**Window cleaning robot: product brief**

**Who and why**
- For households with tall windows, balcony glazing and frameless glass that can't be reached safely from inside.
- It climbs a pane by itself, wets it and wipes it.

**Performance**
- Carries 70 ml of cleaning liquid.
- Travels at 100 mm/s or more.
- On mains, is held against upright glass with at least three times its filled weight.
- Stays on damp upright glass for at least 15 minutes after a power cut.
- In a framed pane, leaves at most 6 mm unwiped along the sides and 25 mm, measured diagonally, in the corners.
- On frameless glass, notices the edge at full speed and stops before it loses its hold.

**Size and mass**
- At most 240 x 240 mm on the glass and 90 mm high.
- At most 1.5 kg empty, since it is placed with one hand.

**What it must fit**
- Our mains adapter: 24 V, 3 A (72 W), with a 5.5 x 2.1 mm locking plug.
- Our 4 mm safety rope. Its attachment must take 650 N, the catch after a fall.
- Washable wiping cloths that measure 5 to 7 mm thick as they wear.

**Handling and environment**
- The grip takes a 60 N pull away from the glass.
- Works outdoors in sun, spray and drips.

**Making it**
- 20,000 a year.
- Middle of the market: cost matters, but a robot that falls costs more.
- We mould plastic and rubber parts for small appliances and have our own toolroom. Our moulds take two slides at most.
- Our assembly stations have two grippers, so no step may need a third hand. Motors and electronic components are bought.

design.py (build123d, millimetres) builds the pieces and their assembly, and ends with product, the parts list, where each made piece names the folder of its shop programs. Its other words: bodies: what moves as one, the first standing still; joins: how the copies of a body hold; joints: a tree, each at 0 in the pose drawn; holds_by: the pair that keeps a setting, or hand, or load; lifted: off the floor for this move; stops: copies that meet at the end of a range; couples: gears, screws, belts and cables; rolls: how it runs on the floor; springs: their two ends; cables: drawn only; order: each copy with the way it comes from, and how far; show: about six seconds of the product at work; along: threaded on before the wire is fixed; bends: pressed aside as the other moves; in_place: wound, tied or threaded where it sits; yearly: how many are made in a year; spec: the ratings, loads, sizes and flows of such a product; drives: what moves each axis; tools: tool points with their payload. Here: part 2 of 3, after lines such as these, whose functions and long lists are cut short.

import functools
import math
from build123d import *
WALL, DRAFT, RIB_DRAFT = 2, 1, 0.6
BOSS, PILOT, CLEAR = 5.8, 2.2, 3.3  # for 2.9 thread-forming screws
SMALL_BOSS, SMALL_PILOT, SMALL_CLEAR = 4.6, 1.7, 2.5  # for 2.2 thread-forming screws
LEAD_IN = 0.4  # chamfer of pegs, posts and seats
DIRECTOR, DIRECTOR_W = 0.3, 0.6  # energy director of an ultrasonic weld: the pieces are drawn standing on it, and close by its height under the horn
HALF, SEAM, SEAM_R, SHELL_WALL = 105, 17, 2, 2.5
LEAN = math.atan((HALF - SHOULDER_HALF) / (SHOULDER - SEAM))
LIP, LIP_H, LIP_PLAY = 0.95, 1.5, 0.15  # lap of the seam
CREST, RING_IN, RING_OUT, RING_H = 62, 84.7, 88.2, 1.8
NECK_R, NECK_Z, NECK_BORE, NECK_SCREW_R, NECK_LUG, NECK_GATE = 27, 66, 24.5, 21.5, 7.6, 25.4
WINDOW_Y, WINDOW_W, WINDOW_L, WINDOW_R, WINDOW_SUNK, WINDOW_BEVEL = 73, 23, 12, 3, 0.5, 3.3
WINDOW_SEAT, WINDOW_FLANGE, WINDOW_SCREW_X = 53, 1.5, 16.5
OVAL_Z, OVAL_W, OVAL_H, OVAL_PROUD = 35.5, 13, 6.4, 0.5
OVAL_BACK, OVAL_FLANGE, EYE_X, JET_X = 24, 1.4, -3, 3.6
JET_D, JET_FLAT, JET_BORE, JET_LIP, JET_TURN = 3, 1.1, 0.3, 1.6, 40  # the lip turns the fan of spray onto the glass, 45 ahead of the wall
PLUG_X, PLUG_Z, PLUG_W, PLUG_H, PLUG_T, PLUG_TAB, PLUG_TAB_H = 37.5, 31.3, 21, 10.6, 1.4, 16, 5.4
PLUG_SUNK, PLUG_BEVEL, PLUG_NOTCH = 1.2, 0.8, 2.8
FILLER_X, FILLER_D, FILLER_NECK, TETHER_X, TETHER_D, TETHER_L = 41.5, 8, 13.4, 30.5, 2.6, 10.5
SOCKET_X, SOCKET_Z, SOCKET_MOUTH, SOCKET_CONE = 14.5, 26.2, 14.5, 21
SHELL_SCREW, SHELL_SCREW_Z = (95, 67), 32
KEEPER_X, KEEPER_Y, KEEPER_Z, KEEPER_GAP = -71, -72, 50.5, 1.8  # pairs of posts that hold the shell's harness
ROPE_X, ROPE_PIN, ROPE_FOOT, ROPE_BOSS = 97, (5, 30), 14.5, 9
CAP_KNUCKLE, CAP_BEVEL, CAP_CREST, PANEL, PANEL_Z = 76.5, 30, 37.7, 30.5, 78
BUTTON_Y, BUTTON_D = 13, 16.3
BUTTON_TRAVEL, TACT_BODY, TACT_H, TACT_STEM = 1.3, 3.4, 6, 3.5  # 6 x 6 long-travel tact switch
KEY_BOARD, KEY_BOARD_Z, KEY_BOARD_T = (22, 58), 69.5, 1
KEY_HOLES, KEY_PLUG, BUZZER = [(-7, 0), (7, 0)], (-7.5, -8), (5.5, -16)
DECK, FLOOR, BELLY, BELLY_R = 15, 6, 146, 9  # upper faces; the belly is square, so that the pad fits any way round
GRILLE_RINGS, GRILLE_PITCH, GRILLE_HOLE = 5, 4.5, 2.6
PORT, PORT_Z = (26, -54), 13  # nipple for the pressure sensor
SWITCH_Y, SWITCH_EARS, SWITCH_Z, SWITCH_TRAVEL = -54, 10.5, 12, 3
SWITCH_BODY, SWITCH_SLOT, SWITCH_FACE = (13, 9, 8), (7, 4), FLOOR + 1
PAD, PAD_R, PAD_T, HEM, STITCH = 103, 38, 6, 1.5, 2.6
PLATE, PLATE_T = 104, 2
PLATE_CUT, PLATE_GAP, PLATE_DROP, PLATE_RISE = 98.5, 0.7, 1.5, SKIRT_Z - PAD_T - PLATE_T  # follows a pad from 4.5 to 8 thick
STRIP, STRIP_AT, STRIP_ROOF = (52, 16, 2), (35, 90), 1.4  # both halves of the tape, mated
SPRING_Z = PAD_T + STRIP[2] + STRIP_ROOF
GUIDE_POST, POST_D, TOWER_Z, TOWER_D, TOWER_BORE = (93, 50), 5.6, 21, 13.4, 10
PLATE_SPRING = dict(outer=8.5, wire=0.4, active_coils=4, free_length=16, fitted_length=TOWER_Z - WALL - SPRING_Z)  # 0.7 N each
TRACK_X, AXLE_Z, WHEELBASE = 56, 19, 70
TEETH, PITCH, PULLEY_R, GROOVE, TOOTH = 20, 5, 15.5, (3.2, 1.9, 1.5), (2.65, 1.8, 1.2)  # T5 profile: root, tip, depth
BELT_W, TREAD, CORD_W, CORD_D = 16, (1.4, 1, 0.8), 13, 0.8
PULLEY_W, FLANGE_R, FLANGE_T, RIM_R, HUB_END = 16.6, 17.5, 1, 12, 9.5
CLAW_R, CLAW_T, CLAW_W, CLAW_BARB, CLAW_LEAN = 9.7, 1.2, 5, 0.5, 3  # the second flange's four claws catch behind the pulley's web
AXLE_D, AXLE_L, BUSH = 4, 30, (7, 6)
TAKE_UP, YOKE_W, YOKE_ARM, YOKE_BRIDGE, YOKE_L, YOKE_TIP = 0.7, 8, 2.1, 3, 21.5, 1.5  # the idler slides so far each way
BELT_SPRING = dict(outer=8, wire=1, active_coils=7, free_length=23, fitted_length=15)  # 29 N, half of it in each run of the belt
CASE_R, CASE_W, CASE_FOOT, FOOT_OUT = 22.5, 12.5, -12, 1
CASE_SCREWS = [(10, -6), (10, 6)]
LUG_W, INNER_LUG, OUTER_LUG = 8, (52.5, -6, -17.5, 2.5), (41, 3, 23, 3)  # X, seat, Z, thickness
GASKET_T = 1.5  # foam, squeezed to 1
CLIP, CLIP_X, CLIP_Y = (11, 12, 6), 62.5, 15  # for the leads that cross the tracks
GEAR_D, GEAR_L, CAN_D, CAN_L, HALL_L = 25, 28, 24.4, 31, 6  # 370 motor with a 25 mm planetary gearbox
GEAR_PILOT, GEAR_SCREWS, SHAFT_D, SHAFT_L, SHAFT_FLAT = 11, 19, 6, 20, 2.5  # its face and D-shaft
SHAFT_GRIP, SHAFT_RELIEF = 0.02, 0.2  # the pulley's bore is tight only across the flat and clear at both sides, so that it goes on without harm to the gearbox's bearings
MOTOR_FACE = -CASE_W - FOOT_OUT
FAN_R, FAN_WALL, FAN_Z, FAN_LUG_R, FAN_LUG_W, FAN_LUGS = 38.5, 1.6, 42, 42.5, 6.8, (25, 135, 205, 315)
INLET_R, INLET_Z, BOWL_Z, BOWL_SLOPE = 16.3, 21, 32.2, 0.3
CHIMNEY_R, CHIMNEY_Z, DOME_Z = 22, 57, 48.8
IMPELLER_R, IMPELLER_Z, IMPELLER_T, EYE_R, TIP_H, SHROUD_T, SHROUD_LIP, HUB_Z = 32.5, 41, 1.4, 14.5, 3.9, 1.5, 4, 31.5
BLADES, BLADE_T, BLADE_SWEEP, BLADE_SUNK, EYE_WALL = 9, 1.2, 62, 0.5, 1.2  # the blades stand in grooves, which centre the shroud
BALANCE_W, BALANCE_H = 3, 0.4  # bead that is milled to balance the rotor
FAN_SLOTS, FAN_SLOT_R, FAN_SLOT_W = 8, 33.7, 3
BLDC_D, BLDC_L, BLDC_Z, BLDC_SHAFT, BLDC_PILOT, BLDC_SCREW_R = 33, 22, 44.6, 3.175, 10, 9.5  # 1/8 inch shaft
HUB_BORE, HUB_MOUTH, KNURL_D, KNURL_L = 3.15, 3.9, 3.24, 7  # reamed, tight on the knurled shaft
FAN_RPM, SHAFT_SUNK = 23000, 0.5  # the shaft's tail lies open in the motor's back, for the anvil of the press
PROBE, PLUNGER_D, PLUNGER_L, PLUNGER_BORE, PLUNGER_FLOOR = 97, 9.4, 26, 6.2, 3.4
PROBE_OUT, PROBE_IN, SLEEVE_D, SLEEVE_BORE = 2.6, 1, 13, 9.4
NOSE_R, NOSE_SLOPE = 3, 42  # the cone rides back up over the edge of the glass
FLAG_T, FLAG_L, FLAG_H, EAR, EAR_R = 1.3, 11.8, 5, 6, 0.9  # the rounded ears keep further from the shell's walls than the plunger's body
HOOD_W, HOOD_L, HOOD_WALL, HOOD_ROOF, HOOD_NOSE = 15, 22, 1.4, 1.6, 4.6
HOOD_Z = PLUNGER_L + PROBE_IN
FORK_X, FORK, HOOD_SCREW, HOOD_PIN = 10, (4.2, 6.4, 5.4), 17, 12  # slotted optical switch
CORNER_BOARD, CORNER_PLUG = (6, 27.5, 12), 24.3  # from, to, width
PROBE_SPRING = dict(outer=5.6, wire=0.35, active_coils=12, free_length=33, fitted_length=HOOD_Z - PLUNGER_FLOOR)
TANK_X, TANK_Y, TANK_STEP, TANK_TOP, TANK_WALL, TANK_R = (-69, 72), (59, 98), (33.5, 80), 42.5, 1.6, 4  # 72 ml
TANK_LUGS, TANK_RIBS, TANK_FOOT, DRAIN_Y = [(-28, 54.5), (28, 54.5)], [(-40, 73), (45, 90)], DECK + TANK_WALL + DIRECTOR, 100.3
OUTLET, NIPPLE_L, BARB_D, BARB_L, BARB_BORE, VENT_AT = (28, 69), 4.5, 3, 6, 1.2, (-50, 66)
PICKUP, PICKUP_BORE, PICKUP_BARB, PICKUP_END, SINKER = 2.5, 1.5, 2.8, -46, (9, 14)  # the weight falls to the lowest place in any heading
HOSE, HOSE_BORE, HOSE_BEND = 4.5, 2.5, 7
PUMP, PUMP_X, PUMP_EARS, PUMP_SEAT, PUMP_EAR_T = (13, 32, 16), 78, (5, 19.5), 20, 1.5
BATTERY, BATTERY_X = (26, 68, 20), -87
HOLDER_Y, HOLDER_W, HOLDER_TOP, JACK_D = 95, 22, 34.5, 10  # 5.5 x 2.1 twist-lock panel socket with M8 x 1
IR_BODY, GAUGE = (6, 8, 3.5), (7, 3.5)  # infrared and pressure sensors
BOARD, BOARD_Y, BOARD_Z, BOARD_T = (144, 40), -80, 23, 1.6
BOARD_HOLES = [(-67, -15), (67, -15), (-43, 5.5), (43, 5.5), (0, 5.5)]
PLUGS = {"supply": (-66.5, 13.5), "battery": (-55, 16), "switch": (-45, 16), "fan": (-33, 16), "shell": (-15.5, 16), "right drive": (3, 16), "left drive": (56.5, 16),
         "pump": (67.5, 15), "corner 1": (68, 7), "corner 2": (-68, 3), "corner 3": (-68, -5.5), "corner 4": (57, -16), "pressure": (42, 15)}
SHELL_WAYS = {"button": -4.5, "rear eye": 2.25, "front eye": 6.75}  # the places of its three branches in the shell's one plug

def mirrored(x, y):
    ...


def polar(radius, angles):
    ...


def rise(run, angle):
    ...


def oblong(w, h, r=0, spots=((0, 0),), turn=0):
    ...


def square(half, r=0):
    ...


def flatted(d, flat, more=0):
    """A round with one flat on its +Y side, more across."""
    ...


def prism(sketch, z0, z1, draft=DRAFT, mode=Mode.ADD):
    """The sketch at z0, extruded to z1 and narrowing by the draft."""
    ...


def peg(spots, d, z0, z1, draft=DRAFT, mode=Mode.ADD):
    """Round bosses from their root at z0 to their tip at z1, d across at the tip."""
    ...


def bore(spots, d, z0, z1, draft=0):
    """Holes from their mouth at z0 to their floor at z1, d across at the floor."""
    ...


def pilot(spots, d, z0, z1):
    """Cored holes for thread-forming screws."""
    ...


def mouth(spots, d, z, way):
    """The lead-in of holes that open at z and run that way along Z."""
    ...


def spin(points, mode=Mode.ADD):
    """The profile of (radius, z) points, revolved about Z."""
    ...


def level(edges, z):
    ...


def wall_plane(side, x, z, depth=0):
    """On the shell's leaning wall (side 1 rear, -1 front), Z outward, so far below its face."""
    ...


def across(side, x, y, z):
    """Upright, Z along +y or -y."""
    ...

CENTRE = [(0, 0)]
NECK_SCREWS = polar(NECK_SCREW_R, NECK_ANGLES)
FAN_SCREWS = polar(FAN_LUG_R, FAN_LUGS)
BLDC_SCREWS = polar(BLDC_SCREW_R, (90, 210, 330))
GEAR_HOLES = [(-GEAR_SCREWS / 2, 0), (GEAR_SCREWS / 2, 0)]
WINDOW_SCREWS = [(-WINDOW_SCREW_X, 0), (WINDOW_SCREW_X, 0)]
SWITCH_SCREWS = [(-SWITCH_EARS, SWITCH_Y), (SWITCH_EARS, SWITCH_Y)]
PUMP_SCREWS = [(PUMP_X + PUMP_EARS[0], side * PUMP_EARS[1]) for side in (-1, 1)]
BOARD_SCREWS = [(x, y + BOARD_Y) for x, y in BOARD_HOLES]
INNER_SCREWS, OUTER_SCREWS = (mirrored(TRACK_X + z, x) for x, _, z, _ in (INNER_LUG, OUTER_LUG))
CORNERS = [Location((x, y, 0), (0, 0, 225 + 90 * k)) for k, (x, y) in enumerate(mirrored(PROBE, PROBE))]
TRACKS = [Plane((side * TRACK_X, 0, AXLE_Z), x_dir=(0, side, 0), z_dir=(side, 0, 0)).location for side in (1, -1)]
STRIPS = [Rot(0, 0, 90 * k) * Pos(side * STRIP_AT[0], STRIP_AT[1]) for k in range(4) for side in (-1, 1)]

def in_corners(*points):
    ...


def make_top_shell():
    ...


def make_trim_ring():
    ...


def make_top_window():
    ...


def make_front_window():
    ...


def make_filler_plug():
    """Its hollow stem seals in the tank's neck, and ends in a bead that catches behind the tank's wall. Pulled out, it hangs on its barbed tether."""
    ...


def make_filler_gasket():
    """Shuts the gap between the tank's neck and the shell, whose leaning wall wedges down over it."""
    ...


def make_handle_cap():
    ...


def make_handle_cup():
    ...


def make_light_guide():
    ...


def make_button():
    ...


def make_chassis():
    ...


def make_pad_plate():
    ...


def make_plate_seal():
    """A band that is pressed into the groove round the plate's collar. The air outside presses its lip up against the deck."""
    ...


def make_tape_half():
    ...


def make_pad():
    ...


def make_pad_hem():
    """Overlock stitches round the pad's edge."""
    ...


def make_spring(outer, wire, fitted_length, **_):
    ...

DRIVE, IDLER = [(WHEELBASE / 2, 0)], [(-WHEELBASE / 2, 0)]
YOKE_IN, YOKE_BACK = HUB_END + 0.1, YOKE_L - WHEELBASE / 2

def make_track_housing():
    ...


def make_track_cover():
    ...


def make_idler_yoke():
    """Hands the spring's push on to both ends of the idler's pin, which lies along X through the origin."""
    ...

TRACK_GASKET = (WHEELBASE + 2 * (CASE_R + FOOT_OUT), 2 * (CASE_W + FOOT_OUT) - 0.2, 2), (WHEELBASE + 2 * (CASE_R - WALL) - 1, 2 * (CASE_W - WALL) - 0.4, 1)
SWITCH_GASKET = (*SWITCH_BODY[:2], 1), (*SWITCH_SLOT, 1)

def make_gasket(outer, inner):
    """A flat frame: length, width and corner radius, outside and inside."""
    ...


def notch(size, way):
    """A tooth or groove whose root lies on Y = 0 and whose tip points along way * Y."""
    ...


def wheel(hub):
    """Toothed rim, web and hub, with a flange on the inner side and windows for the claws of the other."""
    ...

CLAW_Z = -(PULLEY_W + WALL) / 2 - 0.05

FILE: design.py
CLAW_ROOT = CLAW_R + 0.05 + rise(-CLAW_Z, CLAW_LEAN)


def make_pulley_flange():
    """Snapped onto a pulley once the belt is on."""
    x, root, tip = CLAW_R + 0.05, CLAW_ROOT, CLAW_Z - 2
    with BuildPart() as claw:
        with BuildSketch(Plane.XZ):
            with BuildLine():
                Polyline((root, 0), (root + CLAW_T, 0), (x + CLAW_T - 0.05, tip), (x + 0.3, tip), (CLAW_R - CLAW_BARB, CLAW_Z - 0.4), (CLAW_R - CLAW_BARB, CLAW_Z), (x, CLAW_Z), close=True)
            make_face()
        extrude(amount=CLAW_W, both=True)
        prism(oblong(4 * CLAW_R, CLAW_W + 0.1), 0, tip, RIB_DRAFT, Mode.INTERSECT)
    with BuildPart() as p:
        peg(CENTRE, 2 * FLANGE_R, 0, FLANGE_T, 0)
        prism(square(root, CLAW_W), 0, FLANGE_T, 0, Mode.SUBTRACT)
        with PolarLocations(0, 4):
            add(claw.part)
    return p.part


def bush_seat(way):
    d, length = BUSH
    with BuildPart() as p:
        peg(CENTRE, d - 0.08, way * HUB_END, way * (HUB_END - length), 0)
        peg(CENTRE, d - 0.1, way * HUB_END, way * (HUB_END - LEAD_IN), 45)
    return p.part


def make_drive_pulley():
    """The gearmotor's shaft alone carries it, pressed on to the end of its flat. The flat bears 24 MPa at the rated torque, and 42 at the peak."""
    with BuildPart() as p:
        add(wheel(SHAFT_D + 4.4))
        prism(Pos(0, SHAFT_RELIEF) * flatted(SHAFT_D + 2 * SHAFT_RELIEF, SHAFT_FLAT - SHAFT_RELIEF, -SHAFT_GRIP), -HUB_END, HUB_END, 0, Mode.SUBTRACT)
        mouth(CENTRE, SHAFT_D + 0.2, -HUB_END, 1)
        bore(CENTRE, SHAFT_D + 4 * SHAFT_RELIEF, HUB_END, MOTOR_FACE + SHAFT_L, DRAFT)
    return p.part


def make_idler():
    d, length = BUSH
    with BuildPart() as p:
        add(wheel(d + 3.4))
        add([bush_seat(-1), bush_seat(1)], mode=Mode.SUBTRACT)
        bore(CENTRE, d - 1.4, -HUB_END, HUB_END - length, RIB_DRAFT)
    return p.part


def along_belt(r):
    """The place of each tooth, r from the axles."""
    run = [Pos(WHEELBASE / 2 - k * PITCH, 0) for k in range(round(WHEELBASE / PITCH))] + [Pos(-WHEELBASE / 2, 0) * Rot(0, 0, 360 * k / TEETH) for k in range(TEETH // 2)]
    return [Rot(0, 0, turn) * place * Pos(0, r) for turn in (0, 180) for place in run]


def make_belt_cord():
    with BuildPart() as p:  # the turns of the winding as one band, into which the teeth are pressed
        with BuildSketch():
            SlotCenterToCenter(WHEELBASE, 2 * (PULLEY_R + CORD_D))
            SlotCenterToCenter(WHEELBASE, 2 * PULLEY_R, mode=Mode.SUBTRACT)
            with Locations(*along_belt(PULLEY_R)):
                Rectangle(TOOTH[0] - 0.1, 0.6, mode=Mode.SUBTRACT)
        extrude(amount=CORD_W / 2, both=True)
    return p.part


def make_track_belt():
    with BuildPart() as p:
        with BuildSketch():
            SlotCenterToCenter(WHEELBASE, 2 * AXLE_Z)
            SlotCenterToCenter(WHEELBASE, 2 * PULLEY_R, mode=Mode.SUBTRACT)
            with Locations(*along_belt(PULLEY_R)):
                add(notch(TOOTH, -1))
            with Locations(*along_belt(AXLE_Z)):
                add(notch(TREAD, -1), mode=Mode.SUBTRACT)
        extrude(amount=BELT_W / 2, both=True)
        add(make_belt_cord(), mode=Mode.SUBTRACT)
    return p.part


# ======== Fan
def fan_lugs(z0, z1):
    with BuildSketch() as s:
        with Locations(*[Rot(0, 0, a) * Pos(FAN_LUG_R - 3, 0) for a in FAN_LUGS]):
            SlotCenterToCenter(6, FAN_LUG_W)
        Circle(FAN_R - FAN_WALL / 2, mode=Mode.SUBTRACT)
        with Locations(*FAN_SCREWS):
            Circle(CLEAR / 2, mode=Mode.SUBTRACT)
    prism(s.sketch, z0, z1, 0)


def bowl_line(inset):
    """From the inlet to the rim, inset above the bowl's underside."""
    r, knee = INLET_R + FAN_WALL - inset, IMPELLER_R + 1
    return [(r, INLET_Z), (r + 0.1, BOWL_Z + inset - BOWL_SLOPE * (knee - r)), (knee, BOWL_Z + inset),
            (FAN_R - 1.4 - inset * 0.7, BOWL_Z + inset), (FAN_R - 0.2 - inset, BOWL_Z + 1.2 + inset * 0.7), (FAN_R - inset, FAN_Z)]


def make_fan_bowl():
    with BuildPart() as p:
        spin(bowl_line(0) + bowl_line(FAN_WALL)[::-1])
        fan_lugs(FAN_Z - WALL, FAN_Z)
    return p.part


def make_motor_plate():
    top, spigot = FAN_Z + WALL, FAN_R - FAN_WALL - 0.38
    with BuildPart() as p:
        peg(CENTRE, 2 * FAN_R, FAN_Z, top, 0)
        with BuildSketch(Plane.XY.offset(FAN_Z - 1.2)):
            Circle(spigot)
            with PolarLocations(spigot - 0.3, FAN_SLOTS):  # ribs that centre bowl and cover
                Circle(0.6)
            Circle(FAN_SLOT_R + FAN_SLOT_W / 2 + 0.1, mode=Mode.SUBTRACT)
        extrude(amount=WALL + 2.4)
        fan_lugs(FAN_Z, top)
        # seat of the motor, and its ribs
        peg(CENTRE, BLDC_D + 3.2, top, top + 2.8, 0)
        with BuildSketch(Plane.XY.offset(top)):
            with PolarLocations((BLDC_D / 2 + FAN_SLOT_R) / 2, FAN_SLOTS):
                Rectangle(FAN_SLOT_R - BLDC_D / 2, 1.3)
        extrude(amount=2.2)
        bore(CENTRE, BLDC_D + 0.4, top + 2.8, BLDC_Z)
        bore(CENTRE, BLDC_PILOT + 0.1, BLDC_Z, FAN_Z)
        with Locations(*[Location((x, y, FAN_Z), (180, 0, 0)) for x, y in BLDC_SCREWS]):
            CounterSinkHole(1.7, 3.36, 4, 90)  # ISO 10642 M3
        with BuildSketch(Plane.XY.offset(FAN_Z)):
            for k in range(FAN_SLOTS):
                SlotArc(Edge.make_circle(FAN_SLOT_R, start_angle=360 * k / FAN_SLOTS + 6.5, end_angle=360 * (k + 1) / FAN_SLOTS - 6.5), FAN_SLOT_W)
        extrude(amount=WALL, mode=Mode.SUBTRACT)
    return p.part


def dome_line(inset):
    """From the rim to the chimney, inset below the cover's skin."""
    r = CHIMNEY_R + FAN_WALL - inset
    return [(FAN_R - inset, FAN_Z + WALL), (FAN_R - 0.1 - inset, DOME_Z - 1 - inset * 0.6), (FAN_R - 1.2 - inset * 0.6, DOME_Z - inset * 0.9),
            (r + 1.4 + inset * 0.4, DOME_Z + 3.7 - inset * 0.9), (r + 0.15, DOME_Z + 5 - inset * 0.5), (r, CHIMNEY_Z)]


def make_fan_cover():
    with BuildPart() as p:
        spin(dome_line(0) + dome_line(FAN_WALL)[::-1])
        fan_lugs(FAN_Z + WALL, FAN_Z + 2 * WALL)
    return p.part


def shroud_z(r):
    """The shroud's upper face, on which the blades stand."""
    return IMPELLER_Z - IMPELLER_T - TIP_H - BOWL_SLOPE * (IMPELLER_R - r)


def blade_outline(thick):
    inner, outer = EYE_R + EYE_WALL + 1.2, IMPELLER_R - BLADE_T - 0.3
    line = Edge.make_three_point_arc((inner, 0), *polar((inner + outer) / 2, [-0.58 * BLADE_SWEEP]), *polar(outer, [-BLADE_SWEEP]))
    with BuildSketch() as s:
        with PolarLocations(0, BLADES):
            SlotArc(line, thick)
    return s.sketch


def blades(thick, sunk, draft):
    """Down from the back plate, so far into the shroud's upper face."""
    with BuildPart() as p:
        prism(blade_outline(thick), IMPELLER_Z - IMPELLER_T, shroud_z(EYE_R) - 1, draft)
        spin([(0, INLET_Z), (IMPELLER_R, INLET_Z), (IMPELLER_R, shroud_z(IMPELLER_R) - sunk), (0, shroud_z(0) - sunk)], Mode.SUBTRACT)
    return p.part


def make_impeller(cored=0):
    back, bead = IMPELLER_Z - IMPELLER_T, IMPELLER_R - BALANCE_W
    with BuildPart() as p:
        spin([(0, IMPELLER_Z), (bead - 0.2, IMPELLER_Z), (bead, IMPELLER_Z + BALANCE_H), (IMPELLER_R - 0.1, IMPELLER_Z + BALANCE_H), (IMPELLER_R, back),
              (6, back), (3.8, back - 1.6), (3.4, HUB_Z + 0.8), (2.6, HUB_Z), (0, HUB_Z)])
        add(blades(BLADE_T, BLADE_SUNK - DIRECTOR, RIB_DRAFT))
        add(blades(DIRECTOR_W, BLADE_SUNK, 0))
        if cored:
            pilot(CENTRE, cored, HUB_Z, back - 0.6)
        else:
            with Locations((0, 0, IMPELLER_Z)):
                CounterSinkHole(HUB_BORE / 2, HUB_MOUTH / 2, IMPELLER_Z - HUB_Z, 90)
    return p.part


def make_impeller_shroud():
    lip, low = EYE_R + EYE_WALL, shroud_z(EYE_R) - SHROUD_LIP
    with BuildPart() as p:
        spin([(EYE_R, low), (lip, low), (lip + 0.05, shroud_z(lip) - SHROUD_T), (IMPELLER_R, shroud_z(IMPELLER_R) - SHROUD_T), (IMPELLER_R, shroud_z(IMPELLER_R)),
              (lip, shroud_z(lip)), (EYE_R + 0.05, shroud_z(lip) - 1)])
        add(blades(BLADE_T, BLADE_SUNK, 0), mode=Mode.SUBTRACT)
    return p.part


def make_fan_gasket():
    """A bellmouth that grips the fan's inlet and is pressed 0.5 onto the floor round the grille."""
    mouth, grip = GRILLE_RINGS * GRILLE_PITCH + GRILLE_HOLE, INLET_R + FAN_WALL - 0.2
    low, top = FLOOR - 0.5, INLET_Z + 4.5
    with BuildPart() as p:
        spin([(mouth, low), (mouth + 2.2, low), (mouth + 2, low + 2.3), (grip + 2.6, low + 9.3), (grip + 2.1, top), (grip, top), (grip, INLET_Z),
              (INLET_R, INLET_Z), (grip + 0.4, low + 8.6), (mouth - 0.1, low + 1.5)])
    return p.part


# ======== Corner probes
def make_plunger():
    top = PLUNGER_D / 2
    waist, slope = top - rise(PLUNGER_L - NOSE_R, RIB_DRAFT), math.radians(NOSE_SLOPE)
    tangent = (NOSE_R * math.sin(slope), NOSE_R * (1 - math.cos(slope)))
    with BuildPart() as p:
        with BuildSketch(Plane.XZ):
            with BuildLine():
                RadiusArc((0, 0), tangent, -NOSE_R)
                Polyline(tangent, (waist, tangent[1] + rise(waist - tangent[0], NOSE_SLOPE)), (top, PLUNGER_L), (0, PLUNGER_L), (0, 0))
            make_face()
        revolve(axis=Axis.Z)
        prism(oblong(2, 2 * EAR, EAR_R), PLUNGER_L, DECK + PROBE_OUT, RIB_DRAFT)
        prism(oblong(FLAG_L, FLAG_T, 0, [(FLAG_L / 2, 0)]), PLUNGER_L, PLUNGER_L - FLAG_H, RIB_DRAFT)
        bore(CENTRE, PLUNGER_BORE, PLUNGER_L, PLUNGER_FLOOR, RIB_DRAFT)
    return p.part


def make_probe_hood():
    side, front, top = HOOD_W / 2, 3, HOOD_Z + HOOD_ROOF
    tip = -HOOD_NOSE * math.sqrt(2)
    with BuildSketch() as roof:
        with BuildLine():
            Polyline((tip, 0), (tip + side, -side), (HOOD_L, -side), (HOOD_L, side), (tip + side, side), close=True)
        make_face()
        fillet(roof.vertices().sort_by(Axis.X)[0], HOOD_NOSE)
    with BuildPart() as p:
        prism(oblong(HOOD_L - front, HOOD_W, 0, [((HOOD_L + front) / 2, 0)]), HOOD_Z, DECK, RIB_DRAFT)
        prism(oblong(HOOD_L - HOOD_WALL, HOOD_W - 2 * HOOD_WALL + 0.2, 0, [((HOOD_L - HOOD_WALL) / 2 + 0.1, 0)]), DECK, HOOD_Z, RIB_DRAFT, Mode.SUBTRACT)
        prism(roof.sketch, HOOD_Z, top, 0)
        # cheeks that guide the flag, and the peg of the spring
        cheek = side - 1 - FLAG_T / 2 - 0.2
        prism(oblong(1.4, cheek, 0, [(6.2, way * (side - 1 - cheek / 2)) for way in (-1, 1)]), HOOD_Z, DECK + 2, RIB_DRAFT)
        peg(CENTRE, PROBE_SPRING["outer"] - 1.8, HOOD_Z, HOOD_Z - 2.5, 5)
        bore(CENTRE, 1.8, HOOD_Z - 2.5, HOOD_Z, DRAFT)
        prism(oblong(FORK[0] + 0.4, FORK[1] + 0.4, 0, [(FORK_X, 0)]), top, HOOD_Z, 0, Mode.SUBTRACT)
        bore([(HOOD_SCREW, 0)], CLEAR, top, HOOD_Z)
    return p.part


# ======== Tank and socket holder
def tank_outline(more=0):
    (x0, x1), (y0, y1), (sx, sy) = TANK_X, TANK_Y, TANK_STEP
    with BuildSketch() as s:
        with BuildLine():
            Polyline((x0, y0), (x1, y0), (x1, y1), (sx, y1), (sx, sy), (x0, sy), close=True)
        make_face()
        fillet(s.vertices(), TANK_R)
        if more:
            offset(amount=more)
    return s.sketch


def tank_room():
    with BuildPart() as p:
        prism(tank_outline(-TANK_WALL), TANK_FOOT, TANK_TOP - TANK_WALL)
    return p.part


FILLER_FACE = wall_plane(1, FILLER_X, PLUG_Z, SHELL_WALL + GASKET_T - 0.5)


def make_tank():
    roof, filler = TANK_TOP - TANK_WALL, across(1, FILLER_X, HALF - SHELL_WALL, PLUG_Z)
    with BuildPart() as p:
        with BuildSketch(filler):
            Circle(FILLER_NECK / 2)
        extrude(amount=-9, taper=-DRAFT)
        split(bisect_by=FILLER_FACE, keep=Keep.BOTTOM)
        prism(tank_outline(), TANK_FOOT, TANK_TOP)
        fillet(level(p.edges(), TANK_TOP), 2)
        add(tank_room(), mode=Mode.SUBTRACT)
        with BuildSketch(filler):
            Circle(FILLER_D / 2 + 0.1)
        extrude(amount=-9, taper=DRAFT, mode=Mode.SUBTRACT)
        # nipples of the suction hose and of the pick-up tube
        peg([OUTLET], BARB_D, TANK_TOP, TANK_TOP + NIPPLE_L)
        peg([OUTLET], PICKUP_BARB, roof, roof - NIPPLE_L)
        for end in (TANK_TOP + NIPPLE_L, roof - NIPPLE_L):
            pilot([OUTLET], BARB_BORE - 0.1, end, roof + 0.4)
        bore([VENT_AT], 1.5, TANK_TOP, roof)
    return p.part


def make_tank_base():
    top = DECK + TANK_WALL
    with BuildPart() as p:
        with BuildSketch(Plane.XY.offset(DECK)):
            add(tank_outline())
            with Locations(*[(x, y + 3) for x, y in TANK_LUGS]):
                SlotCenterToCenter(6, BOSS + 1.2, rotation=90)
            with Locations(*TANK_LUGS):
                Circle(CLEAR / 2, mode=Mode.SUBTRACT)
        extrude(amount=TANK_WALL)
        # energy director under the middle of the tank's wall; the horn bears on the base, right behind it
        with BuildPart():
            prism(tank_outline((DIRECTOR_W - TANK_WALL) / 2), top, TANK_FOOT, 34)
            prism(tank_outline(-TANK_WALL / 2 - 0.1), TANK_FOOT, top, 34, Mode.SUBTRACT)
        # tapered tongue that leads the tank on, and keeps the flash out of it
        with BuildPart():
            prism(tank_outline(-TANK_WALL - 0.05), top, TANK_FOOT + LIP_H, 12)
            prism(tank_outline(-TANK_WALL - 1.35), TANK_FOOT + LIP_H, top, DRAFT, Mode.SUBTRACT)
    return p.part


def make_socket_holder():
    """Carries the funnel on behind the shell. Z points out of the rear wall."""
    face = wall_plane(1, 0, SOCKET_Z, SHELL_WALL + 0.2).origin.Y - HOLDER_Y
    low, high = DECK - SOCKET_Z, HOLDER_TOP - SOCKET_Z
    with BuildPart() as p:
        peg(CENTRE, SOCKET_MOUTH + 1, WALL, face + 1)
        split(bisect_by=Plane(Pos(0, 0, face) * Rot(-math.degrees(LEAN), 0, 0)), keep=Keep.BOTTOM)
        prism(oblong(HOLDER_W, high - low, 1, [(0, (high + low) / 2)]), 0, WALL, 0)
        bore(CENTRE, JACK_D + 0.4, face + 1, 2 * WALL, SOCKET_CONE)
        bore(CENTRE, JACK_D + 0.4, 2 * WALL, WALL)
        bore(CENTRE, 8.3, WALL, 0)
    return p.part


# ======== Boards, bare
def bare_board(outline, thick, holes, d):
    with BuildPart() as p:
        prism(outline, 0, thick, 0)
        bore(holes, d, 0, thick)
    return p.part


def make_main_board():
    return bare_board(oblong(*BOARD, 2), BOARD_T, BOARD_HOLES, 3.2)


def make_button_board():
    return bare_board(oblong(*KEY_BOARD, 2), KEY_BOARD_T, KEY_HOLES, 2.4)


def make_corner_board():
    start, end, width = CORNER_BOARD
    return bare_board(oblong(end - start, width, 2, [((start + end) / 2, 0)]), BOARD_T, [(HOOD_SCREW, 0)], 3.2)


# ======== Bought parts
def make_tapping_screw(d, length, washer=0):
    head, high = 1.9 * d, 0.83 * d
    with BuildPart() as p:
        spin([(0, -length), (0.1 * d, -length), (d / 2, 0.8 * d - length), (d / 2, 0), (head / 2, 0), (head / 2, 0.58 * high), (0.33 * head, high), (0, high)])
        if washer:
            peg(CENTRE, washer, 0, 0.7, 0)
        for turn in (0, 90):
            prism(oblong(d, 0.25 * d, turn=turn), high, 0.5 * high, 0, Mode.SUBTRACT)
    return p.part


def make_countersunk_screw():
    with BuildPart() as p:
        spin([(0, -6), (1.2, -6), (1.5, -5.7), (1.5, -1.86), (3.36, 0), (0, 0)])
        with BuildSketch():
            RegularPolygon(1, 6, major_radius=False)
        extrude(amount=-1.3, mode=Mode.SUBTRACT)
    return p.part


def make_dowel(d, length):
    with BuildPart() as p:
        peg(CENTRE, d, 0, length, 0)
        chamfer(p.edges().filter_by(GeomType.CIRCLE), d / 10)
    return p.part


def make_bush():
    with BuildPart() as p:
        peg(CENTRE, BUSH[0], 0, BUSH[1], 0)
        chamfer(p.edges().filter_by(GeomType.CIRCLE), 0.3)
        bore(CENTRE, AXLE_D + 0.04, 0, BUSH[1])
    return p.part


def make_gearmotor():
    with BuildPart() as p:
        peg(CENTRE, GEAR_D, 0, -GEAR_L, 0)
        peg(CENTRE, CAN_D, -GEAR_L, -GEAR_L - CAN_L, 0)
        fillet(level(p.edges(), -GEAR_L - CAN_L), 1)
        peg(CENTRE, CAN_D - 3, -GEAR_L - CAN_L, -GEAR_L - CAN_L - HALL_L, 0)
        peg(CENTRE, GEAR_PILOT, 0, 2, 0)
        bore(CENTRE, SHAFT_D + 0.06, 2, -10)
        bore(GEAR_HOLES, 3, 0, -5)
    return p.part


def make_gearmotor_shaft():
    with BuildPart() as p:
        peg(CENTRE, SHAFT_D, -9.9, SHAFT_L, 0)
        chamfer(level(p.edges(), SHAFT_L), LEAD_IN)
        prism(oblong(SHAFT_D, 2, 0, [(0, SHAFT_FLAT + 1)]), LEAD_IN - HUB_END - MOTOR_FACE, SHAFT_L, 0, Mode.SUBTRACT)
    return p.part


def make_fan_motor():
    with BuildPart() as p:
        peg(CENTRE, BLDC_D, 0, BLDC_L, 0)
        fillet(level(p.edges(), BLDC_L), 1.5)
        peg(CENTRE, BLDC_PILOT, 0, -1.5, 0)
        bore(CENTRE, BLDC_SHAFT + 0.06, -1.5, BLDC_L)
        bore(BLDC_SCREWS, 3, 0, 5)
    return p.part


def make_fan_shaft():
    with BuildPart() as p:
        peg(CENTRE, BLDC_SHAFT, HUB_Z - BLDC_Z, BLDC_L - SHAFT_SUNK, 0)
        chamfer(level(p.edges(), HUB_Z - BLDC_Z), 0.3)
        # straight knurl
        with BuildSketch(Plane.XY.offset(HUB_Z - BLDC_Z + 1)):
            with PolarLocations(KNURL_D / 2 - 0.2, 18):
                Rectangle(0.28, 0.28, rotation=45)
        extrude(amount=KNURL_L)
    return p.part


def make_block(size, r):
    with BuildPart() as p:
        prism(oblong(*size[:2]), 0, size[2], 0)
        fillet(p.edges().filter_by(Axis.Y), r)
    return p.part


def make_pump():
    w, length, h = PUMP
    with BuildPart() as p:
        add(make_block(PUMP, 0.4))
        x, y = PUMP_EARS
        with BuildSketch(Plane.XY.offset(PUMP_SEAT - DECK)):
            with Locations((x, 0)):
                SlotCenterToCenter(2 * y, 2.8, rotation=90)
            with Locations((x, -y + 1), (x, y - 1)):
                SlotCenterToCenter(2, SMALL_BOSS + 0.4, rotation=90)
            with Locations((x, -y), (x, y)):
                Circle(SMALL_CLEAR / 2, mode=Mode.SUBTRACT)
        extrude(amount=PUMP_EAR_T)
        with Locations(Location((0, 0, h - 5), (90, 0, 0))):
            Cylinder(BARB_D / 2, length + 2 * BARB_L)
            Cylinder(BARB_BORE / 2, length + 2 * BARB_L, mode=Mode.SUBTRACT)
    return p.part


def make_jet():
    """Its stream strikes the lip in front of the hole, and leaves as a flat fan. The flat turns the lip toward the glass."""
    face, back = SHELL_WALL + OVAL_PROUD, -OVAL_FLANGE - 1
    with BuildPart() as p:
        prism(flatted(JET_D, JET_FLAT), -OVAL_FLANGE, face + JET_LIP, 0)
        with BuildSketch(Plane.YZ):
            with BuildLine():
                Polyline((JET_BORE, face), (-JET_D, face), (-JET_D, face + JET_LIP), (JET_BORE - rise(JET_LIP, JET_TURN), face + JET_LIP), close=True)
            make_face()
        extrude(amount=JET_D, both=True, mode=Mode.SUBTRACT)
        peg(CENTRE, JET_D + 1.2, -OVAL_FLANGE, back, 0)
        peg(CENTRE, BARB_D, back, back - BARB_L, 0)
        bore(CENTRE, BARB_BORE, back - BARB_L, face - 0.6)
        bore(CENTRE, JET_BORE, face - 0.6, face)
    return p.part


def make_hose(points, d=HOSE, inside=HOSE_BORE):
    with BuildPart() as p:
        with BuildLine() as path:
            FilletPolyline(*points, radius=HOSE_BEND)
        with BuildSketch(Plane(points[0], z_dir=Vector(points[1]) - Vector(points[0]))):
            Circle(d / 2)
            Circle(inside / 2, mode=Mode.SUBTRACT)
        sweep(path=path.wire())
    return p.part


SINKER_Z = DECK + TANK_WALL + SINKER[0] / 2


def make_pickup_tube():
    """Its upper end is stretched over the nipple in the tank's roof, which stands on Z."""
    top, r = TANK_TOP - TANK_WALL - 0.3, PICKUP_BARB / 2 - 0.1
    tip, neck = top - NIPPLE_L, top - NIPPLE_L - 1.5
    with BuildPart() as p:
        spin([(r, top), (r + 0.5, top), (r + 0.5, tip), (PICKUP / 2, neck), (PICKUP_BORE / 2, neck), (r, tip)])
        add(make_hose([(0, 0, neck), (0, 0, SINKER_Z), (PICKUP_END - OUTLET[0] + 0.3, 0, SINKER_Z)], PICKUP, PICKUP_BORE))
    return p.part


def make_pickup_weight():
    d, length = SINKER
    with BuildPart() as p:
        peg(CENTRE, d, 0, -length, 0)
        fillet(p.edges().filter_by(GeomType.CIRCLE), 2.5)
        peg(CENTRE, PICKUP_BORE + 0.3, 0, NIPPLE_L, 0)
        bore(CENTRE, BARB_BORE, NIPPLE_L, -length)
    return p.part


def make_vent_patch():
    with BuildPart() as p:
        peg(CENTRE, 7, 0, 0.3, 0)
    return p.part


def make_infrared_sensor():
    w, h, deep = IR_BODY
    with BuildPart() as p:
        prism(oblong(w + 2, h + 2), 0, -1.6, 0)
        prism(oblong(w, h), 0, 2.3, 0)
        peg(CENTRE, 4, 2.3, deep + 0.8, 0)
        fillet(level(p.edges(), deep + 0.8), 1.5)
    return p.part


def make_optical_switch():
    w, length, h = FORK
    with BuildPart() as p:
        prism(oblong(w, length), 0, -h, 0)
        prism(oblong(w, 3), -1.2, -h, 0, Mode.SUBTRACT)
    return p.part


def make_pressure_sensor():
    w, h = GAUGE
    with BuildPart() as p:
        prism(oblong(w, w), 0, h, 0)
        peg(CENTRE, BARB_D, h, h + BARB_L, 0)
        bore(CENTRE, BARB_BORE, h + BARB_L, 1)
    return p.part


def make_tact_switch():
    with BuildPart() as p:
        prism(oblong(6, 6), 0, TACT_BODY, 0)
        bore(CENTRE, TACT_STEM + 0.1, TACT_BODY, 1)
    return p.part


def make_tact_plunger():
    with BuildPart() as p:
        peg(CENTRE, TACT_STEM, 1 + BUTTON_TRAVEL, TACT_H, 0)
    return p.part


def make_slide_switch():
    w, length, h = SWITCH_BODY
    ears = SWITCH_Z - SWITCH_FACE
    with BuildPart() as p:
        prism(oblong(w, length), 0, h, 0)
        prism(oblong(2 * SWITCH_EARS + 5, 5, 2), ears, ears + 1, 0)
        bore([(x, 0) for x, _ in SWITCH_SCREWS], SMALL_CLEAR, 0, h)
        prism(oblong(3 + SWITCH_TRAVEL, 3.1), 0, 4, 0, Mode.SUBTRACT)
    return p.part


def make_switch_knob():
    with BuildPart() as p:
        prism(oblong(3, 3), 3.95, -4.5, 0)
    return p.part


def make_cable_clip():
    w, length, h = CLIP
    with BuildPart() as p:
        with BuildSketch(Plane.XZ):
            with Locations((0, h / 2)):
                RectangleRounded(w, h, 1.2)
                RectangleRounded(w - 1.6, h - 1.8, 0.5, mode=Mode.SUBTRACT)
            with Locations((0, h)):
                Rectangle(1.2, h / 2, mode=Mode.SUBTRACT)
        extrude(amount=length / 2, both=True)
    return p.part


def make_jack():
    with BuildPart() as p:
        spin([(0, -13), (3.25, -13), (3.25, -8), (4, -8), (4, 0), (JACK_D / 2, 0), (JACK_D / 2, 2), (2.85, 2), (2.85, -7), (1, -7), (1, 0.5), (0, 0.5)])
    return p.part


def make_jack_nut():
    with BuildPart() as p:
        with BuildSketch():
            RegularPolygon(6.5, 6, major_radius=False)
            Circle(4, mode=Mode.SUBTRACT)
        extrude(amount=4)
    return p.part


# ======== Where things stand
FLIP = Rot(180, 0, 0)
OVAL = wall_plane(-1, 0, OVAL_Z, SHELL_WALL).location
HOLDER = across(1, SOCKET_X, HOLDER_Y, SOCKET_Z).location
HOOD_TOP, CLIP_Z = HOOD_Z + HOOD_ROOF, AXLE_Z + CASE_R - rise(CLIP_X - TRACK_X, DRAFT)
KEY_TOP, BOARD_TOP = KEY_BOARD_Z + KEY_BOARD_T, BOARD_Z + BOARD_T
PUMP_Z, HOSE_X, HOSE_Z, HOSE_ARCH, HOSE_TOP = DECK + PUMP[2] - 5, 87, 37, 42, TANK_TOP + NIPPLE_L + HOSE_BEND
SOCKETS = {name: (x, y + BOARD_Y) for name, (x, y) in PLUGS.items()}
SOCKETS.update({name: (SOCKETS["shell"][0] + along, SOCKETS["shell"][1]) for name, along in SHELL_WAYS.items()})
JET_BEND, JET_BARB = (tuple((OVAL * Pos(JET_X, 0, -depth)).position) for depth in (17, OVAL_FLANGE + 1.3))
SUCTION_HOSE = [(*OUTLET, TANK_TOP + 0.3), (*OUTLET, HOSE_TOP), (66, 50, HOSE_TOP), (PUMP_X, 40, 42), (PUMP_X, 31, PUMP_Z), (PUMP_X, PUMP[1] / 2 + 0.5, PUMP_Z)]
JET_HOSE = [(PUMP_X, -PUMP[1] / 2 - 0.5, PUMP_Z), (PUMP_X, -28, PUMP_Z), (HOSE_X, -48, HOSE_Z), (HOSE_X, JET_BEND[1], HOSE_Z), JET_BEND, JET_BARB]
PRESSURE_HOSE = [(*PORT, FLOOR + 1), (*PORT, HOSE_ARCH), (*SOCKETS["pressure"], HOSE_ARCH), (*SOCKETS["pressure"], BOARD_TOP + GAUGE[1] + 0.5)]


def seats(spots, z, flip=False):
    return [Pos(x, y, z) * (FLIP if flip else Pos()) for x, y in spots]


if __name__ == "__main__":
    screw, long_screw = (make_tapping_screw(2.9, length) for length in (9.5, 13))
    small, flanged = make_tapping_screw(2.2, 6.5), make_tapping_screw(2.9, 9.5, 9)
    countersunk, bush, sensor, strip = make_countersunk_screw(), make_bush(), make_infrared_sensor(), make_tape_half()
    housing, cover, gasket, pulley, idler, belt = make_track_housing(), make_track_cover(), make_gasket(*TRACK_GASKET), make_drive_pulley(), make_idler(), make_track_belt()
    gearmotor, shaft, axle = make_gearmotor(), make_gearmotor_shaft(), make_dowel(AXLE_D, AXLE_L)

    cord, clip, flange, yoke, belt_spring = make_belt_cord(), make_cable_clip(), make_pulley_flange(), make_idler_yoke(), make_spring(**BELT_SPRING)
    plunger, hood, fork, corner_board = make_plunger(), make_probe_hood(), make_optical_switch(), make_corner_board()
    probe_spring, plate_spring = make_spring(**PROBE_SPRING), make_spring(**PLATE_SPRING)
    drive_end, idler_end = Pos(*DRIVE[0]), Pos(*IDLER[0])
    assembly = Compound(children=[
        Pos() * make_chassis(),  # Chassis-1
        Pos() * make_top_shell(),  # Top shell-1
        Pos(0, 0, CREST) * make_trim_ring(),  # Trim ring-1
        Pos(0, WINDOW_Y, WINDOW_SEAT) * make_top_window(),  # Top window-1
        OVAL * make_front_window(),  # Front window-1
        Pos(0, WINDOW_Y, WINDOW_SEAT - WINDOW_FLANGE) * sensor,  # Infrared sensor-1
        OVAL * Pos(EYE_X, 0, -IR_BODY[2]) * sensor,  # Infrared sensor-2
        OVAL * Pos(JET_X, 0) * make_jet(),  # Spray jet-1
        wall_plane(1, PLUG_X, PLUG_Z, PLUG_SUNK).location * make_filler_plug(),  # Filler plug-1
        Pos() * make_handle_cup(),  # Handle cup-1
        Pos() * make_handle_cap(),  # Handle cap-1
        Pos(0, 0, PANEL_Z - 1) * make_light_guide(),  # Light guide-1
        Pos(0, BUTTON_Y, PANEL_Z) * make_button(),  # Power button-1
        Pos(0, 0, KEY_BOARD_Z) * make_button_board(),  # Button board-1
        Pos(0, BUTTON_Y, KEY_TOP) * make_tact_switch(),  # Tact switch-1
        Pos(0, BUTTON_Y, KEY_TOP) * make_tact_plunger(),  # Tact switch plunger-1
        Pos(ROPE_X, 0, ROPE_FOOT) * make_dowel(*ROPE_PIN),  # Rope pin-1
        Pos() * make_pad_plate(),  # Pad plate-1
        Pos(0, 0, PAD_T + PLATE_T) * make_plate_seal(),  # Plate seal-1
        *[Pos(0, 0, PAD_T + STRIP[2] / 2) * place * strip for place in STRIPS],  # Hook strip
        *[Pos(0, 0, PAD_T) * place * strip for place in STRIPS],  # Loop strip
        Pos() * make_pad(),  # Cleaning pad-1
        Pos() * make_pad_hem(),  # Pad hem-1
        *[place * plate_spring for place in seats(mirrored(*GUIDE_POST), SPRING_Z)],  # Plate spring
        *[place * flanged for place in seats(mirrored(*GUIDE_POST), TOWER_Z + PLATE_DROP)],  # Plate screw
        *[track * housing for track in TRACKS],  # Track housing
        *[track * cover for track in TRACKS],  # Track cover
        *[Pos(side * TRACK_X, 0, FLOOR) * Rot(0, 0, 90) * gasket for side in (1, -1)],  # Track gasket
        *[track * drive_end * Pos(0, 0, MOTOR_FACE) * gearmotor for track in TRACKS],  # Gearmotor
        *[track * drive_end * Pos(0, 0, MOTOR_FACE) * shaft for track in TRACKS],  # Gearmotor shaft
        *[track * drive_end * pulley for track in TRACKS],  # Drive pulley
        *[track * idler_end * idler for track in TRACKS],  # Idler pulley
        *[track * idler_end * Pos(0, 0, z) * bush for track in TRACKS for z in (-HUB_END, HUB_END - BUSH[1])],  # Idler bush
        *[track * idler_end * Pos(0, 0, -AXLE_L / 2) * axle for track in TRACKS],  # Idler pin
        *[track * end * Pos(0, 0, PULLEY_W / 2) * flange for track in TRACKS for end in (drive_end, idler_end)],  # Pulley flange
        *[track * idler_end * Rot(0, -90, 0) * yoke for track in TRACKS],  # Idler yoke
        *[track * Pos(YOKE_BACK, 0) * Rot(0, 90, 0) * belt_spring for track in TRACKS],  # Belt spring
        *[track * belt for track in TRACKS],  # Track belt
        *[track * cord for track in TRACKS],  # Belt cord
        *[Pos(side * CLIP_X, CLIP_Y, CLIP_Z) * Rot(0, side * DRAFT, 0) * clip for side in (1, -1)],  # Cable clip
        *[track * drive_end * place * countersunk for track in TRACKS for place in seats(GEAR_HOLES, WALL - CASE_W)],  # Motor screw
        *[place * countersunk for place in seats(BLDC_SCREWS, FAN_Z, True)],  # Motor screw
        *[track * place * screw for track in TRACKS for place in seats(CASE_SCREWS, WALL)],  # Case screw
        *[place * screw for place in seats(INNER_SCREWS, AXLE_Z + INNER_LUG[1] + INNER_LUG[3]) + seats(OUTER_SCREWS, AXLE_Z + OUTER_LUG[1] + OUTER_LUG[3])],  # Lug screw
        Pos() * make_fan_gasket(),  # Fan gasket-1
        Pos() * make_fan_bowl(),  # Fan bowl-1
        Pos() * make_motor_plate(),  # Motor plate-1
        Pos() * make_fan_cover(),  # Fan cover-1
        Pos(0, 0, BLDC_Z) * make_fan_motor(),  # Fan motor-1
        Pos(0, 0, BLDC_Z) * make_fan_shaft(),  # Fan motor shaft-1
        Pos() * make_impeller(),  # Impeller-1
        Pos() * make_impeller_shroud(),  # Impeller shroud-1
        *[place * long_screw for place in seats(FAN_SCREWS, FAN_Z + 2 * WALL)],  # Fan screw
        *[corner * plunger for corner in CORNERS],  # Probe plunger
        *[corner * Pos(0, 0, PLUNGER_FLOOR) * probe_spring for corner in CORNERS],  # Probe spring
        *[corner * hood for corner in CORNERS],  # Probe hood
        *[corner * Pos(0, 0, HOOD_TOP) * corner_board for corner in CORNERS],  # Corner board
        *[corner * Pos(FORK_X, 0, HOOD_TOP) * fork for corner in CORNERS],  # Optical switch
        *[corner * Pos(HOOD_SCREW, 0, HOOD_TOP + BOARD_T) * screw for corner in CORNERS],  # Hood screw
        Pos() * make_tank(),  # Water tank-1
        Pos() * make_tank_base(),  # Tank base-1
        Pos(*VENT_AT, TANK_TOP) * make_vent_patch(),  # Vent patch-1
        FILLER_FACE.location * make_filler_gasket(),  # Filler gasket-1
        Pos(*OUTLET) * make_pickup_tube(),  # Pick-up tube-1
        Pos(PICKUP_END, OUTLET[1], SINKER_Z) * Rot(0, 90, 0) * make_pickup_weight(),  # Pick-up weight-1
        *[place * screw for place in seats(TANK_LUGS, DECK + TANK_WALL)],  # Tank screw
        Pos(PUMP_X, 0, DECK) * make_pump(),  # Spray pump-1
        *[place * small for place in seats(PUMP_SCREWS, PUMP_SEAT + PUMP_EAR_T)],  # Pump screw
        Pos() * make_hose(SUCTION_HOSE),  # Suction hose-1
        Pos() * make_hose(JET_HOSE),  # Jet hose-1
        Pos(BATTERY_X, 0, DECK) * make_block(BATTERY, 2),  # Battery-1
        Pos(0, SWITCH_Y, FLOOR) * make_gasket(*SWITCH_GASKET),  # Switch gasket-1
        Pos(0, SWITCH_Y, SWITCH_FACE) * make_slide_switch(),  # Battery switch-1
        Pos(SWITCH_TRAVEL / 2, SWITCH_Y, SWITCH_FACE) * make_switch_knob(),  # Battery switch knob-1
        *[place * small for place in seats(SWITCH_SCREWS, SWITCH_Z + 1) + seats([(x, y + WINDOW_Y) for x, y in WINDOW_SCREWS], WINDOW_SEAT - WINDOW_FLANGE, True)],  # Small screw
        *[place * small for place in seats(KEY_HOLES, KEY_BOARD_Z, True)],  # Button board screw
        HOLDER * make_socket_holder(),  # Socket holder-1
        HOLDER * Pos(0, 0, WALL) * make_jack(),  # Supply socket-1
        HOLDER * FLIP * make_jack_nut(),  # Socket nut-1
        Pos(0, BOARD_Y, BOARD_Z) * make_main_board(),  # Main board-1
        Pos(*SOCKETS["pressure"], BOARD_TOP) * make_pressure_sensor(),  # Pressure sensor-1
        Pos() * make_hose(PRESSURE_HOSE),  # Pressure hose-1
        *[place * screw for place in seats(BOARD_SCREWS, BOARD_TOP)],  # Board screw
        *[place * screw for place in seats(NECK_SCREWS, NECK_Z - WALL, True)],  # Handle screw
        *[place * screw for place in seats(mirrored(*SHELL_SCREW), SHELL_SCREW_Z - WALL, True)],  # Shell screw
    ])


# ======== The product
def moulded(folder, material="ABS", finish="#e4e2e6 plastic", **more):
    return {"folder": folder, "material": material, "finish": finish, **more}


def bought(name, finish, material, grams, **more):
    return {"bought": name, "finish": finish, "material": material, "grams": grams, **more}


def tapped(spots, z0, z1):
    return [{"male": False, "d": 3, "pitch": 0.5, "from": [x, y, z0], "to": [x, y, z1]} for x, y in spots]


def copies(name, *numbers):
    return [f"{name}-{n}" for n in numbers]


def put(*names, way=(0, 0, 1), travel=50):
    return {"put": list(names), "from": list(way), "travel": travel}


def track_steps(n, side):
    """The belt is slack until its spring goes in."""
    out, inward = (side, 0, 0), (-side, 0, 0)
    return [{"group": f"idler {n}", "steps": [{"put": [f"Idler pulley-{n}"]}, put(f"Idler bush-{2 * n - 1}", way=inward, travel=12), put(f"Idler bush-{2 * n}", way=out, travel=12)]},
            {"group": f"belt {n}", "steps": [{"put": [f"Belt cord-{n}"]}, {"put": [f"Track belt-{n}"], "in_place": "poured"}]},  # pressed over its cord in the mould
            {"group": f"running gear {n}", "steps": [
                {"put": [f"@belt {n}"]}, put(f"Drive pulley-{n}", way=inward, travel=25), put(f"@idler {n}", way=inward, travel=25),
                put(*copies("Pulley flange", 2 * n - 1, 2 * n), way=out, travel=15), put(f"Idler pin-{n}", way=out, travel=30),
                {"put": [f"Idler yoke-{n}"], "path": [[0, side * YOKE_L, 0], [side * 25, 0, 0]]}]},
            {"group": f"track {n}", "steps": [
                {"put": [f"Track housing-{n}"]}, put(f"Gearmotor-{n}", f"Gearmotor shaft-{n}", way=inward, travel=30), put(*copies("Motor screw", 2 * n - 1, 2 * n), way=out, travel=25),
                put(f"@running gear {n}", way=out, travel=30), put(f"Belt spring-{n}", way=out, travel=20),
                put(f"Track cover-{n}", way=out, travel=25), put(*copies("Case screw", 2 * n - 1, 2 * n), way=out, travel=25), put(f"Cable clip-{n}", travel=10)]}]


FOUR, DOWN, FRONT, REAR = (1, 2, 3, 4), (0, 0, -1), (0, -1, 0), (0, 1, 0)
SIDES = (("left", 1, 1), ("right", 2, -1))
GEARMOTOR = "DC gear motor 370, 24 V 6 W, 25 mm planetary gearbox 76:1, 6 mm D-shaft in two ball bearings for 70 N across, with two-channel Hall encoder and suppression capacitor"
FAN_MOTOR = f"brushless fan motor 3322, 14 to 24 V 50 W {FAN_RPM} rpm, two ball bearings, knurled shaft open at the back, built-in driver with speed control and signal"
TAPE, EIGHT = "low-profile hook-and-loop tape 16 mm, self-adhesive hook half and sew-on loop half", range(1, 9)
TACT, SLIDE_SWITCH = "long-travel tact switch 6 x 6 x 6, 1.3 mm, 2.5 N", "sealed slide switch 30 V 3 A with detent"
BRONZE_BUSH = "sintered bronze bush {} x {} x {}".format(AXLE_D, *BUSH)
INNER_GREY, DARK = "#b9bbbd plastic", "#17181a plastic"
OVAL_IN = [-v for v in wall_plane(-1, 0, OVAL_Z).z_dir]


def lead(socket, core, colours, *corners):
    """The wires of one lead, side by side: from the first corner round the others, and from the last one's height down into a socket on the main board."""
    x, y = SOCKETS[socket]
    apart = (core + 0.04) / 2 / math.sin(math.pi / len(colours))
    path = FilletPolyline(*corners, (x, y, corners[-1][2]), (x, y, BOARD_TOP), radius=3 * (core + 2 * apart))
    edges = Wire(path.edges()).order_edges()
    marks = [(edge @ u, edge % u) for edge in edges for u in ((0, 0.5) if edge.geom_type == GeomType.CIRCLE else (0,))] + [(edges[-1] @ 1, edges[-1] % 1)]
    wires = []
    for k, colour in enumerate(colours):
        last, through = marks[0][1], []
        aside = (Plane((0, 0, 0), z_dir=last).x_dir * apart).rotate(Axis((0, 0, 0), last), 360 * k / len(colours))
        for spot, way in marks:
            if last.get_angle(way) > 0.01:
                aside = aside.rotate(Axis((0, 0, 0), last.cross(way)), last.get_angle(way))
            through.append(["frame", [round(v, 2) for v in spot + aside], [round(v, 3) for v in way]])
            last = way
        wires.append({"d": core, "finish": f"{colour} rubber", "through": through})
    return wires


def corner_lead(n, z, *corners):
    x, y = in_corners((CORNER_PLUG, 0))[n - 1]
    return lead(f"corner {n}", 0.8, COLOURS[:3], (x, y, HOOD_TOP + BOARD_T), (x, y, z), *corners)


def clipped(side, lane, before=20, after=20):
    """Straight through a track's cable clip, lane outward from its middle."""
    return [(side * (CLIP_X + lane), CLIP_Y + run, LANE_Z) for run in (before, -after)]


def under_dish(angle):
    """Between the fan's cover and the shell's flared neck."""
    return [(*polar(r, [angle])[0], z) for r, z in ((23.6, 61.3), (33.2, 51.9), (50, 47))]


COLOURS = ("red", "black", "yellow", "blue", "white", "green")
ENCODER_X, ENCODER_Y = GEAR_L + CAN_L + HALL_L / 2 - TRACK_X - MOTOR_FACE, WHEELBASE / 2 + CAN_D / 2 - 1.5
JACK_X, JACK_Y, FAN_LEAD, LANE_Z = SOCKET_X - 3.25, HOLDER_Y + WALL - 10.5, 245, 44.4
EYE_SIDE = (OVAL * Pos(EYE_X - IR_BODY[0] / 2 - 1, 0, -IR_BODY[2] - 0.8)).position
LEADS = [
    lead("supply", 1.6, COLOURS[:2], (JACK_X, JACK_Y, SOCKET_Z), (-10, JACK_Y, SOCKET_Z), (-40, JACK_Y, LANE_Z), *clipped(-1, -1, JACK_Y - CLIP_Y, 12), (-66.5, -30, 49.5)),
    lead("battery", 1.3, COLOURS[:3], (BATTERY_X + 3, -24, DECK + BATTERY[2]), (BATTERY_X + 3, -24, 44.5), (-55, -48, 44.5)),
    lead("switch", 1.3, ("red", "red"), (-3, SWITCH_Y, SWITCH_FACE + SWITCH_BODY[2]), (-3, SWITCH_Y, 25), (-30, SWITCH_Y, 42)),
    lead("fan", 1.1, COLOURS[:4], (*polar(BLDC_D / 2, [FAN_LEAD])[0], 61.3), *under_dish(FAN_LEAD)[:2], (*polar(52, [FAN_LEAD])[0], 46.2)),
    # The shell's harness has one plug. Its three branches lie in loops over the main board, which let the shell rise 100.
    lead("button", 0.6, COLOURS, (KEY_PLUG[0], KEY_PLUG[1], KEY_TOP + 1.4), (-18, KEY_PLUG[1], KEY_TOP + 1.4), (-21.3, -6.5, 62.3), *under_dish(188)[1:], (-56, -32, 49),
         (-48, KEEPER_Y, 53), (28, KEEPER_Y, 53), (28, -92, 45), (SOCKETS["button"][0], -92, 45)),
    lead("rear eye", 0.8, COLOURS[:3], (0, WINDOW_Y - IR_BODY[1] / 2 - 1, WINDOW_SEAT - 2.3), (0, 61, WINDOW_SEAT - 2.3), (-35, 61, 53), (KEEPER_X, 26, 54), (KEEPER_X, -26, 54),
         (-50, KEEPER_Y, 55.3), (24, KEEPER_Y, 55.3), (24, -88, 47), (SOCKETS["rear eye"][0], -88, 47)),
    lead("front eye", 0.8, COLOURS[:3], tuple(EYE_SIDE), (-13, EYE_SIDE.Y, EYE_SIDE.Z), (-13, -86, 38), (-52, -86, 38), (-52, -75, 38), (SOCKETS["front eye"][0], -75, 38)),
    lead("right drive", 0.9, COLOURS, (ENCODER_X, -ENCODER_Y, AXLE_Z), (ENCODER_X, -55, AXLE_Z), (ENCODER_X, -55, 41)),
    lead("left drive", 0.9, COLOURS, (-ENCODER_X, ENCODER_Y, AXLE_Z), (-ENCODER_X, 55, AXLE_Z), (-ENCODER_X, 55, LANE_Z), *clipped(1, -1, 55 - CLIP_Y)),
    lead("pump", 1, COLOURS[:2], (PUMP_X - 3, -10, DECK + PUMP[2]), (PUMP_X - 3, -10, 39.5), (PUMP_X - 3, -45, 39.5)),
    corner_lead(1, LANE_Z, *clipped(1, 2.9)), corner_lead(2, LANE_Z, *clipped(-1, 2.9, 20, 12), (-73, -20, 41.3), (-73, -62, 41.3)), corner_lead(3, 41.5), corner_lead(4, 42.5),
]

product = {
    "name": "Window cleaning robot",
    "yearly": 20000,
    "pieces": {
        "Chassis": moulded("chassis"),
        "Top shell": moulded("top_shell"),
        "Trim ring": moulded("trim_ring", finish="#35693a plastic"),
        "Top window": moulded("top_window", "PC", DARK),
        "Front window": moulded("front_window", "PC", DARK),
        "Filler plug": moulded("filler_plug", "silicone", "black rubber"),
        "Handle cup": moulded("handle_cup"),
        "Handle cap": moulded("handle_cap"),
        "Light guide": moulded("light_guide", "PC", "#35693a plastic"),
        "Power button": moulded("power_button"),
        "Pad plate": moulded("pad_plate"),
        "Plate seal": moulded("plate_seal", "silicone", "#66686b rubber"),
        "Cleaning pad": moulded("cleaning_pad", "fabric", "#a9a9ad fabric"),
        "Plate spring": moulded("plate_spring", "stainless steel 304", "stainless steel"),
        "Track housing": moulded("track_housing", finish=INNER_GREY),
        "Track cover": moulded("track_cover", finish=INNER_GREY),
        "Track gasket": moulded("track_gasket", "foam", "#3a3a3c foam"),
        "Switch gasket": moulded("switch_gasket", "foam", "#3a3a3c foam"),
        "Drive pulley": moulded("drive_pulley", "acetal (POM)", "white plastic"),
        "Idler pulley": moulded("idler_pulley", "acetal (POM)", "white plastic"),
        "Pulley flange": moulded("pulley_flange", "acetal (POM)", "white plastic"),
        "Idler yoke": moulded("idler_yoke", "PA6-GF30", DARK),
        "Belt spring": moulded("belt_spring", "stainless steel 304", "stainless steel"),
        "Track belt": moulded("track_belt", "silicone", "#66686b rubber"),
        "Fan gasket": moulded("fan_gasket", "rubber EPDM", "black rubber"),
        "Fan bowl": moulded("fan_bowl", finish=DARK),
        "Motor plate": moulded("motor_plate", "PA6-GF30", DARK),
        "Fan cover": moulded("fan_cover", finish=DARK),
        "Impeller": moulded("impeller", "PA6-GF30", INNER_GREY),
        "Impeller shroud": moulded("impeller_shroud", "PA6-GF30", INNER_GREY),
        "Probe plunger": moulded("probe_plunger", "acetal (POM)", "#8c8d90 plastic"),
        "Probe spring": moulded("probe_spring", "stainless steel 304", "stainless steel"),
        "Probe hood": moulded("probe_hood", "acetal (POM)", DARK),
        "Water tank": moulded("water_tank", finish="#cfe0ea plastic"),
        "Tank base": moulded("tank_base", finish="#cfe0ea plastic"),
        "Filler gasket": moulded("filler_gasket", "foam", "#3a3a3c foam"),
        "Socket holder": moulded("socket_holder"),
        "Main board": moulded("main_board", "FR4", "green"),
        "Button board": moulded("button_board", "FR4", "green"),
        "Corner board": moulded("corner_board", "FR4", "green"),
        "Gearmotor": bought(GEARMOTOR, "zinc steel", "steel", 118, threads=tapped(GEAR_HOLES, 0, -5)),
        "Gearmotor shaft": bought(GEARMOTOR, "steel", "steel", 6),
        "Fan motor": bought(FAN_MOTOR, "stainless steel", "stainless steel 430", 108, threads=tapped(BLDC_SCREWS, 0, 5)),
        "Fan motor shaft": bought(FAN_MOTOR, "stainless steel", "stainless steel 420", 2),
        "Idler bush": bought(BRONZE_BUSH, "bronze", "sintered bronze", 1.1),
        "Idler pin": {"bought": f"ISO2338 {AXLE_D}x{AXLE_L}", "finish": "stainless steel"},
        "Rope pin": bought("cold-drawn stainless steel pin {} x {}, proof strength 450 MPa or more".format(*ROPE_PIN), "stainless steel", "stainless steel 304", 4.6),
        "Belt cord": bought("polyester tension cord 0.8 mm, wound on the mould's core", "#d8d2bd fabric", "fabric", 3),
        "Cable clip": bought("self-adhesive cable clip 11 x 12", "white plastic", "PA6", 0.4),
        "Battery": bought("lithium-ion pack 4S 14.8 V 0.6 Ah with protection and thermistor", "#2f5fa8 plastic", "PVC", 72),
        "Battery switch": bought(SLIDE_SWITCH, DARK, "PA6", 2),
        "Battery switch knob": bought(SLIDE_SWITCH, "#c0281e plastic", "PA6", 0.1),
        "Tact switch": bought(TACT, DARK, "PA6", 0.2),
        "Tact switch plunger": bought(TACT, DARK, "PA6", 0.03),
        "Optical switch": bought("slotted optical switch RPI-352, 3 mm gap", DARK, "PC", 0.2),
        "Infrared sensor": bought("infrared obstacle sensor and 38 kHz receiver, 3.3 V 0.1 W", DARK, "PC", 1),
        "Spray pump": bought("solenoid metering pump 24 V 2 W, 30 ml/min at 0.5 bar, with check valves", "#d9d9d4 plastic", "PP", 22),
        "Spray jet": bought(f"deflector spray jet {JET_BORE} mm, flat fan, with key flat and 3 mm barb", "blackened steel", "stainless steel 304", 0.5),
        "Suction hose": bought("silicone hose 2.5 x 4.5", "clear", "silicone", 1.2, tube=HOSE, flexible=True),
        "Jet hose": bought("silicone hose 2.5 x 4.5", "clear", "silicone", 2.1, tube=HOSE, flexible=True),
        "Pressure hose": bought("silicone hose 2.5 x 4.5", "clear", "silicone", 0.8, tube=HOSE, flexible=True),
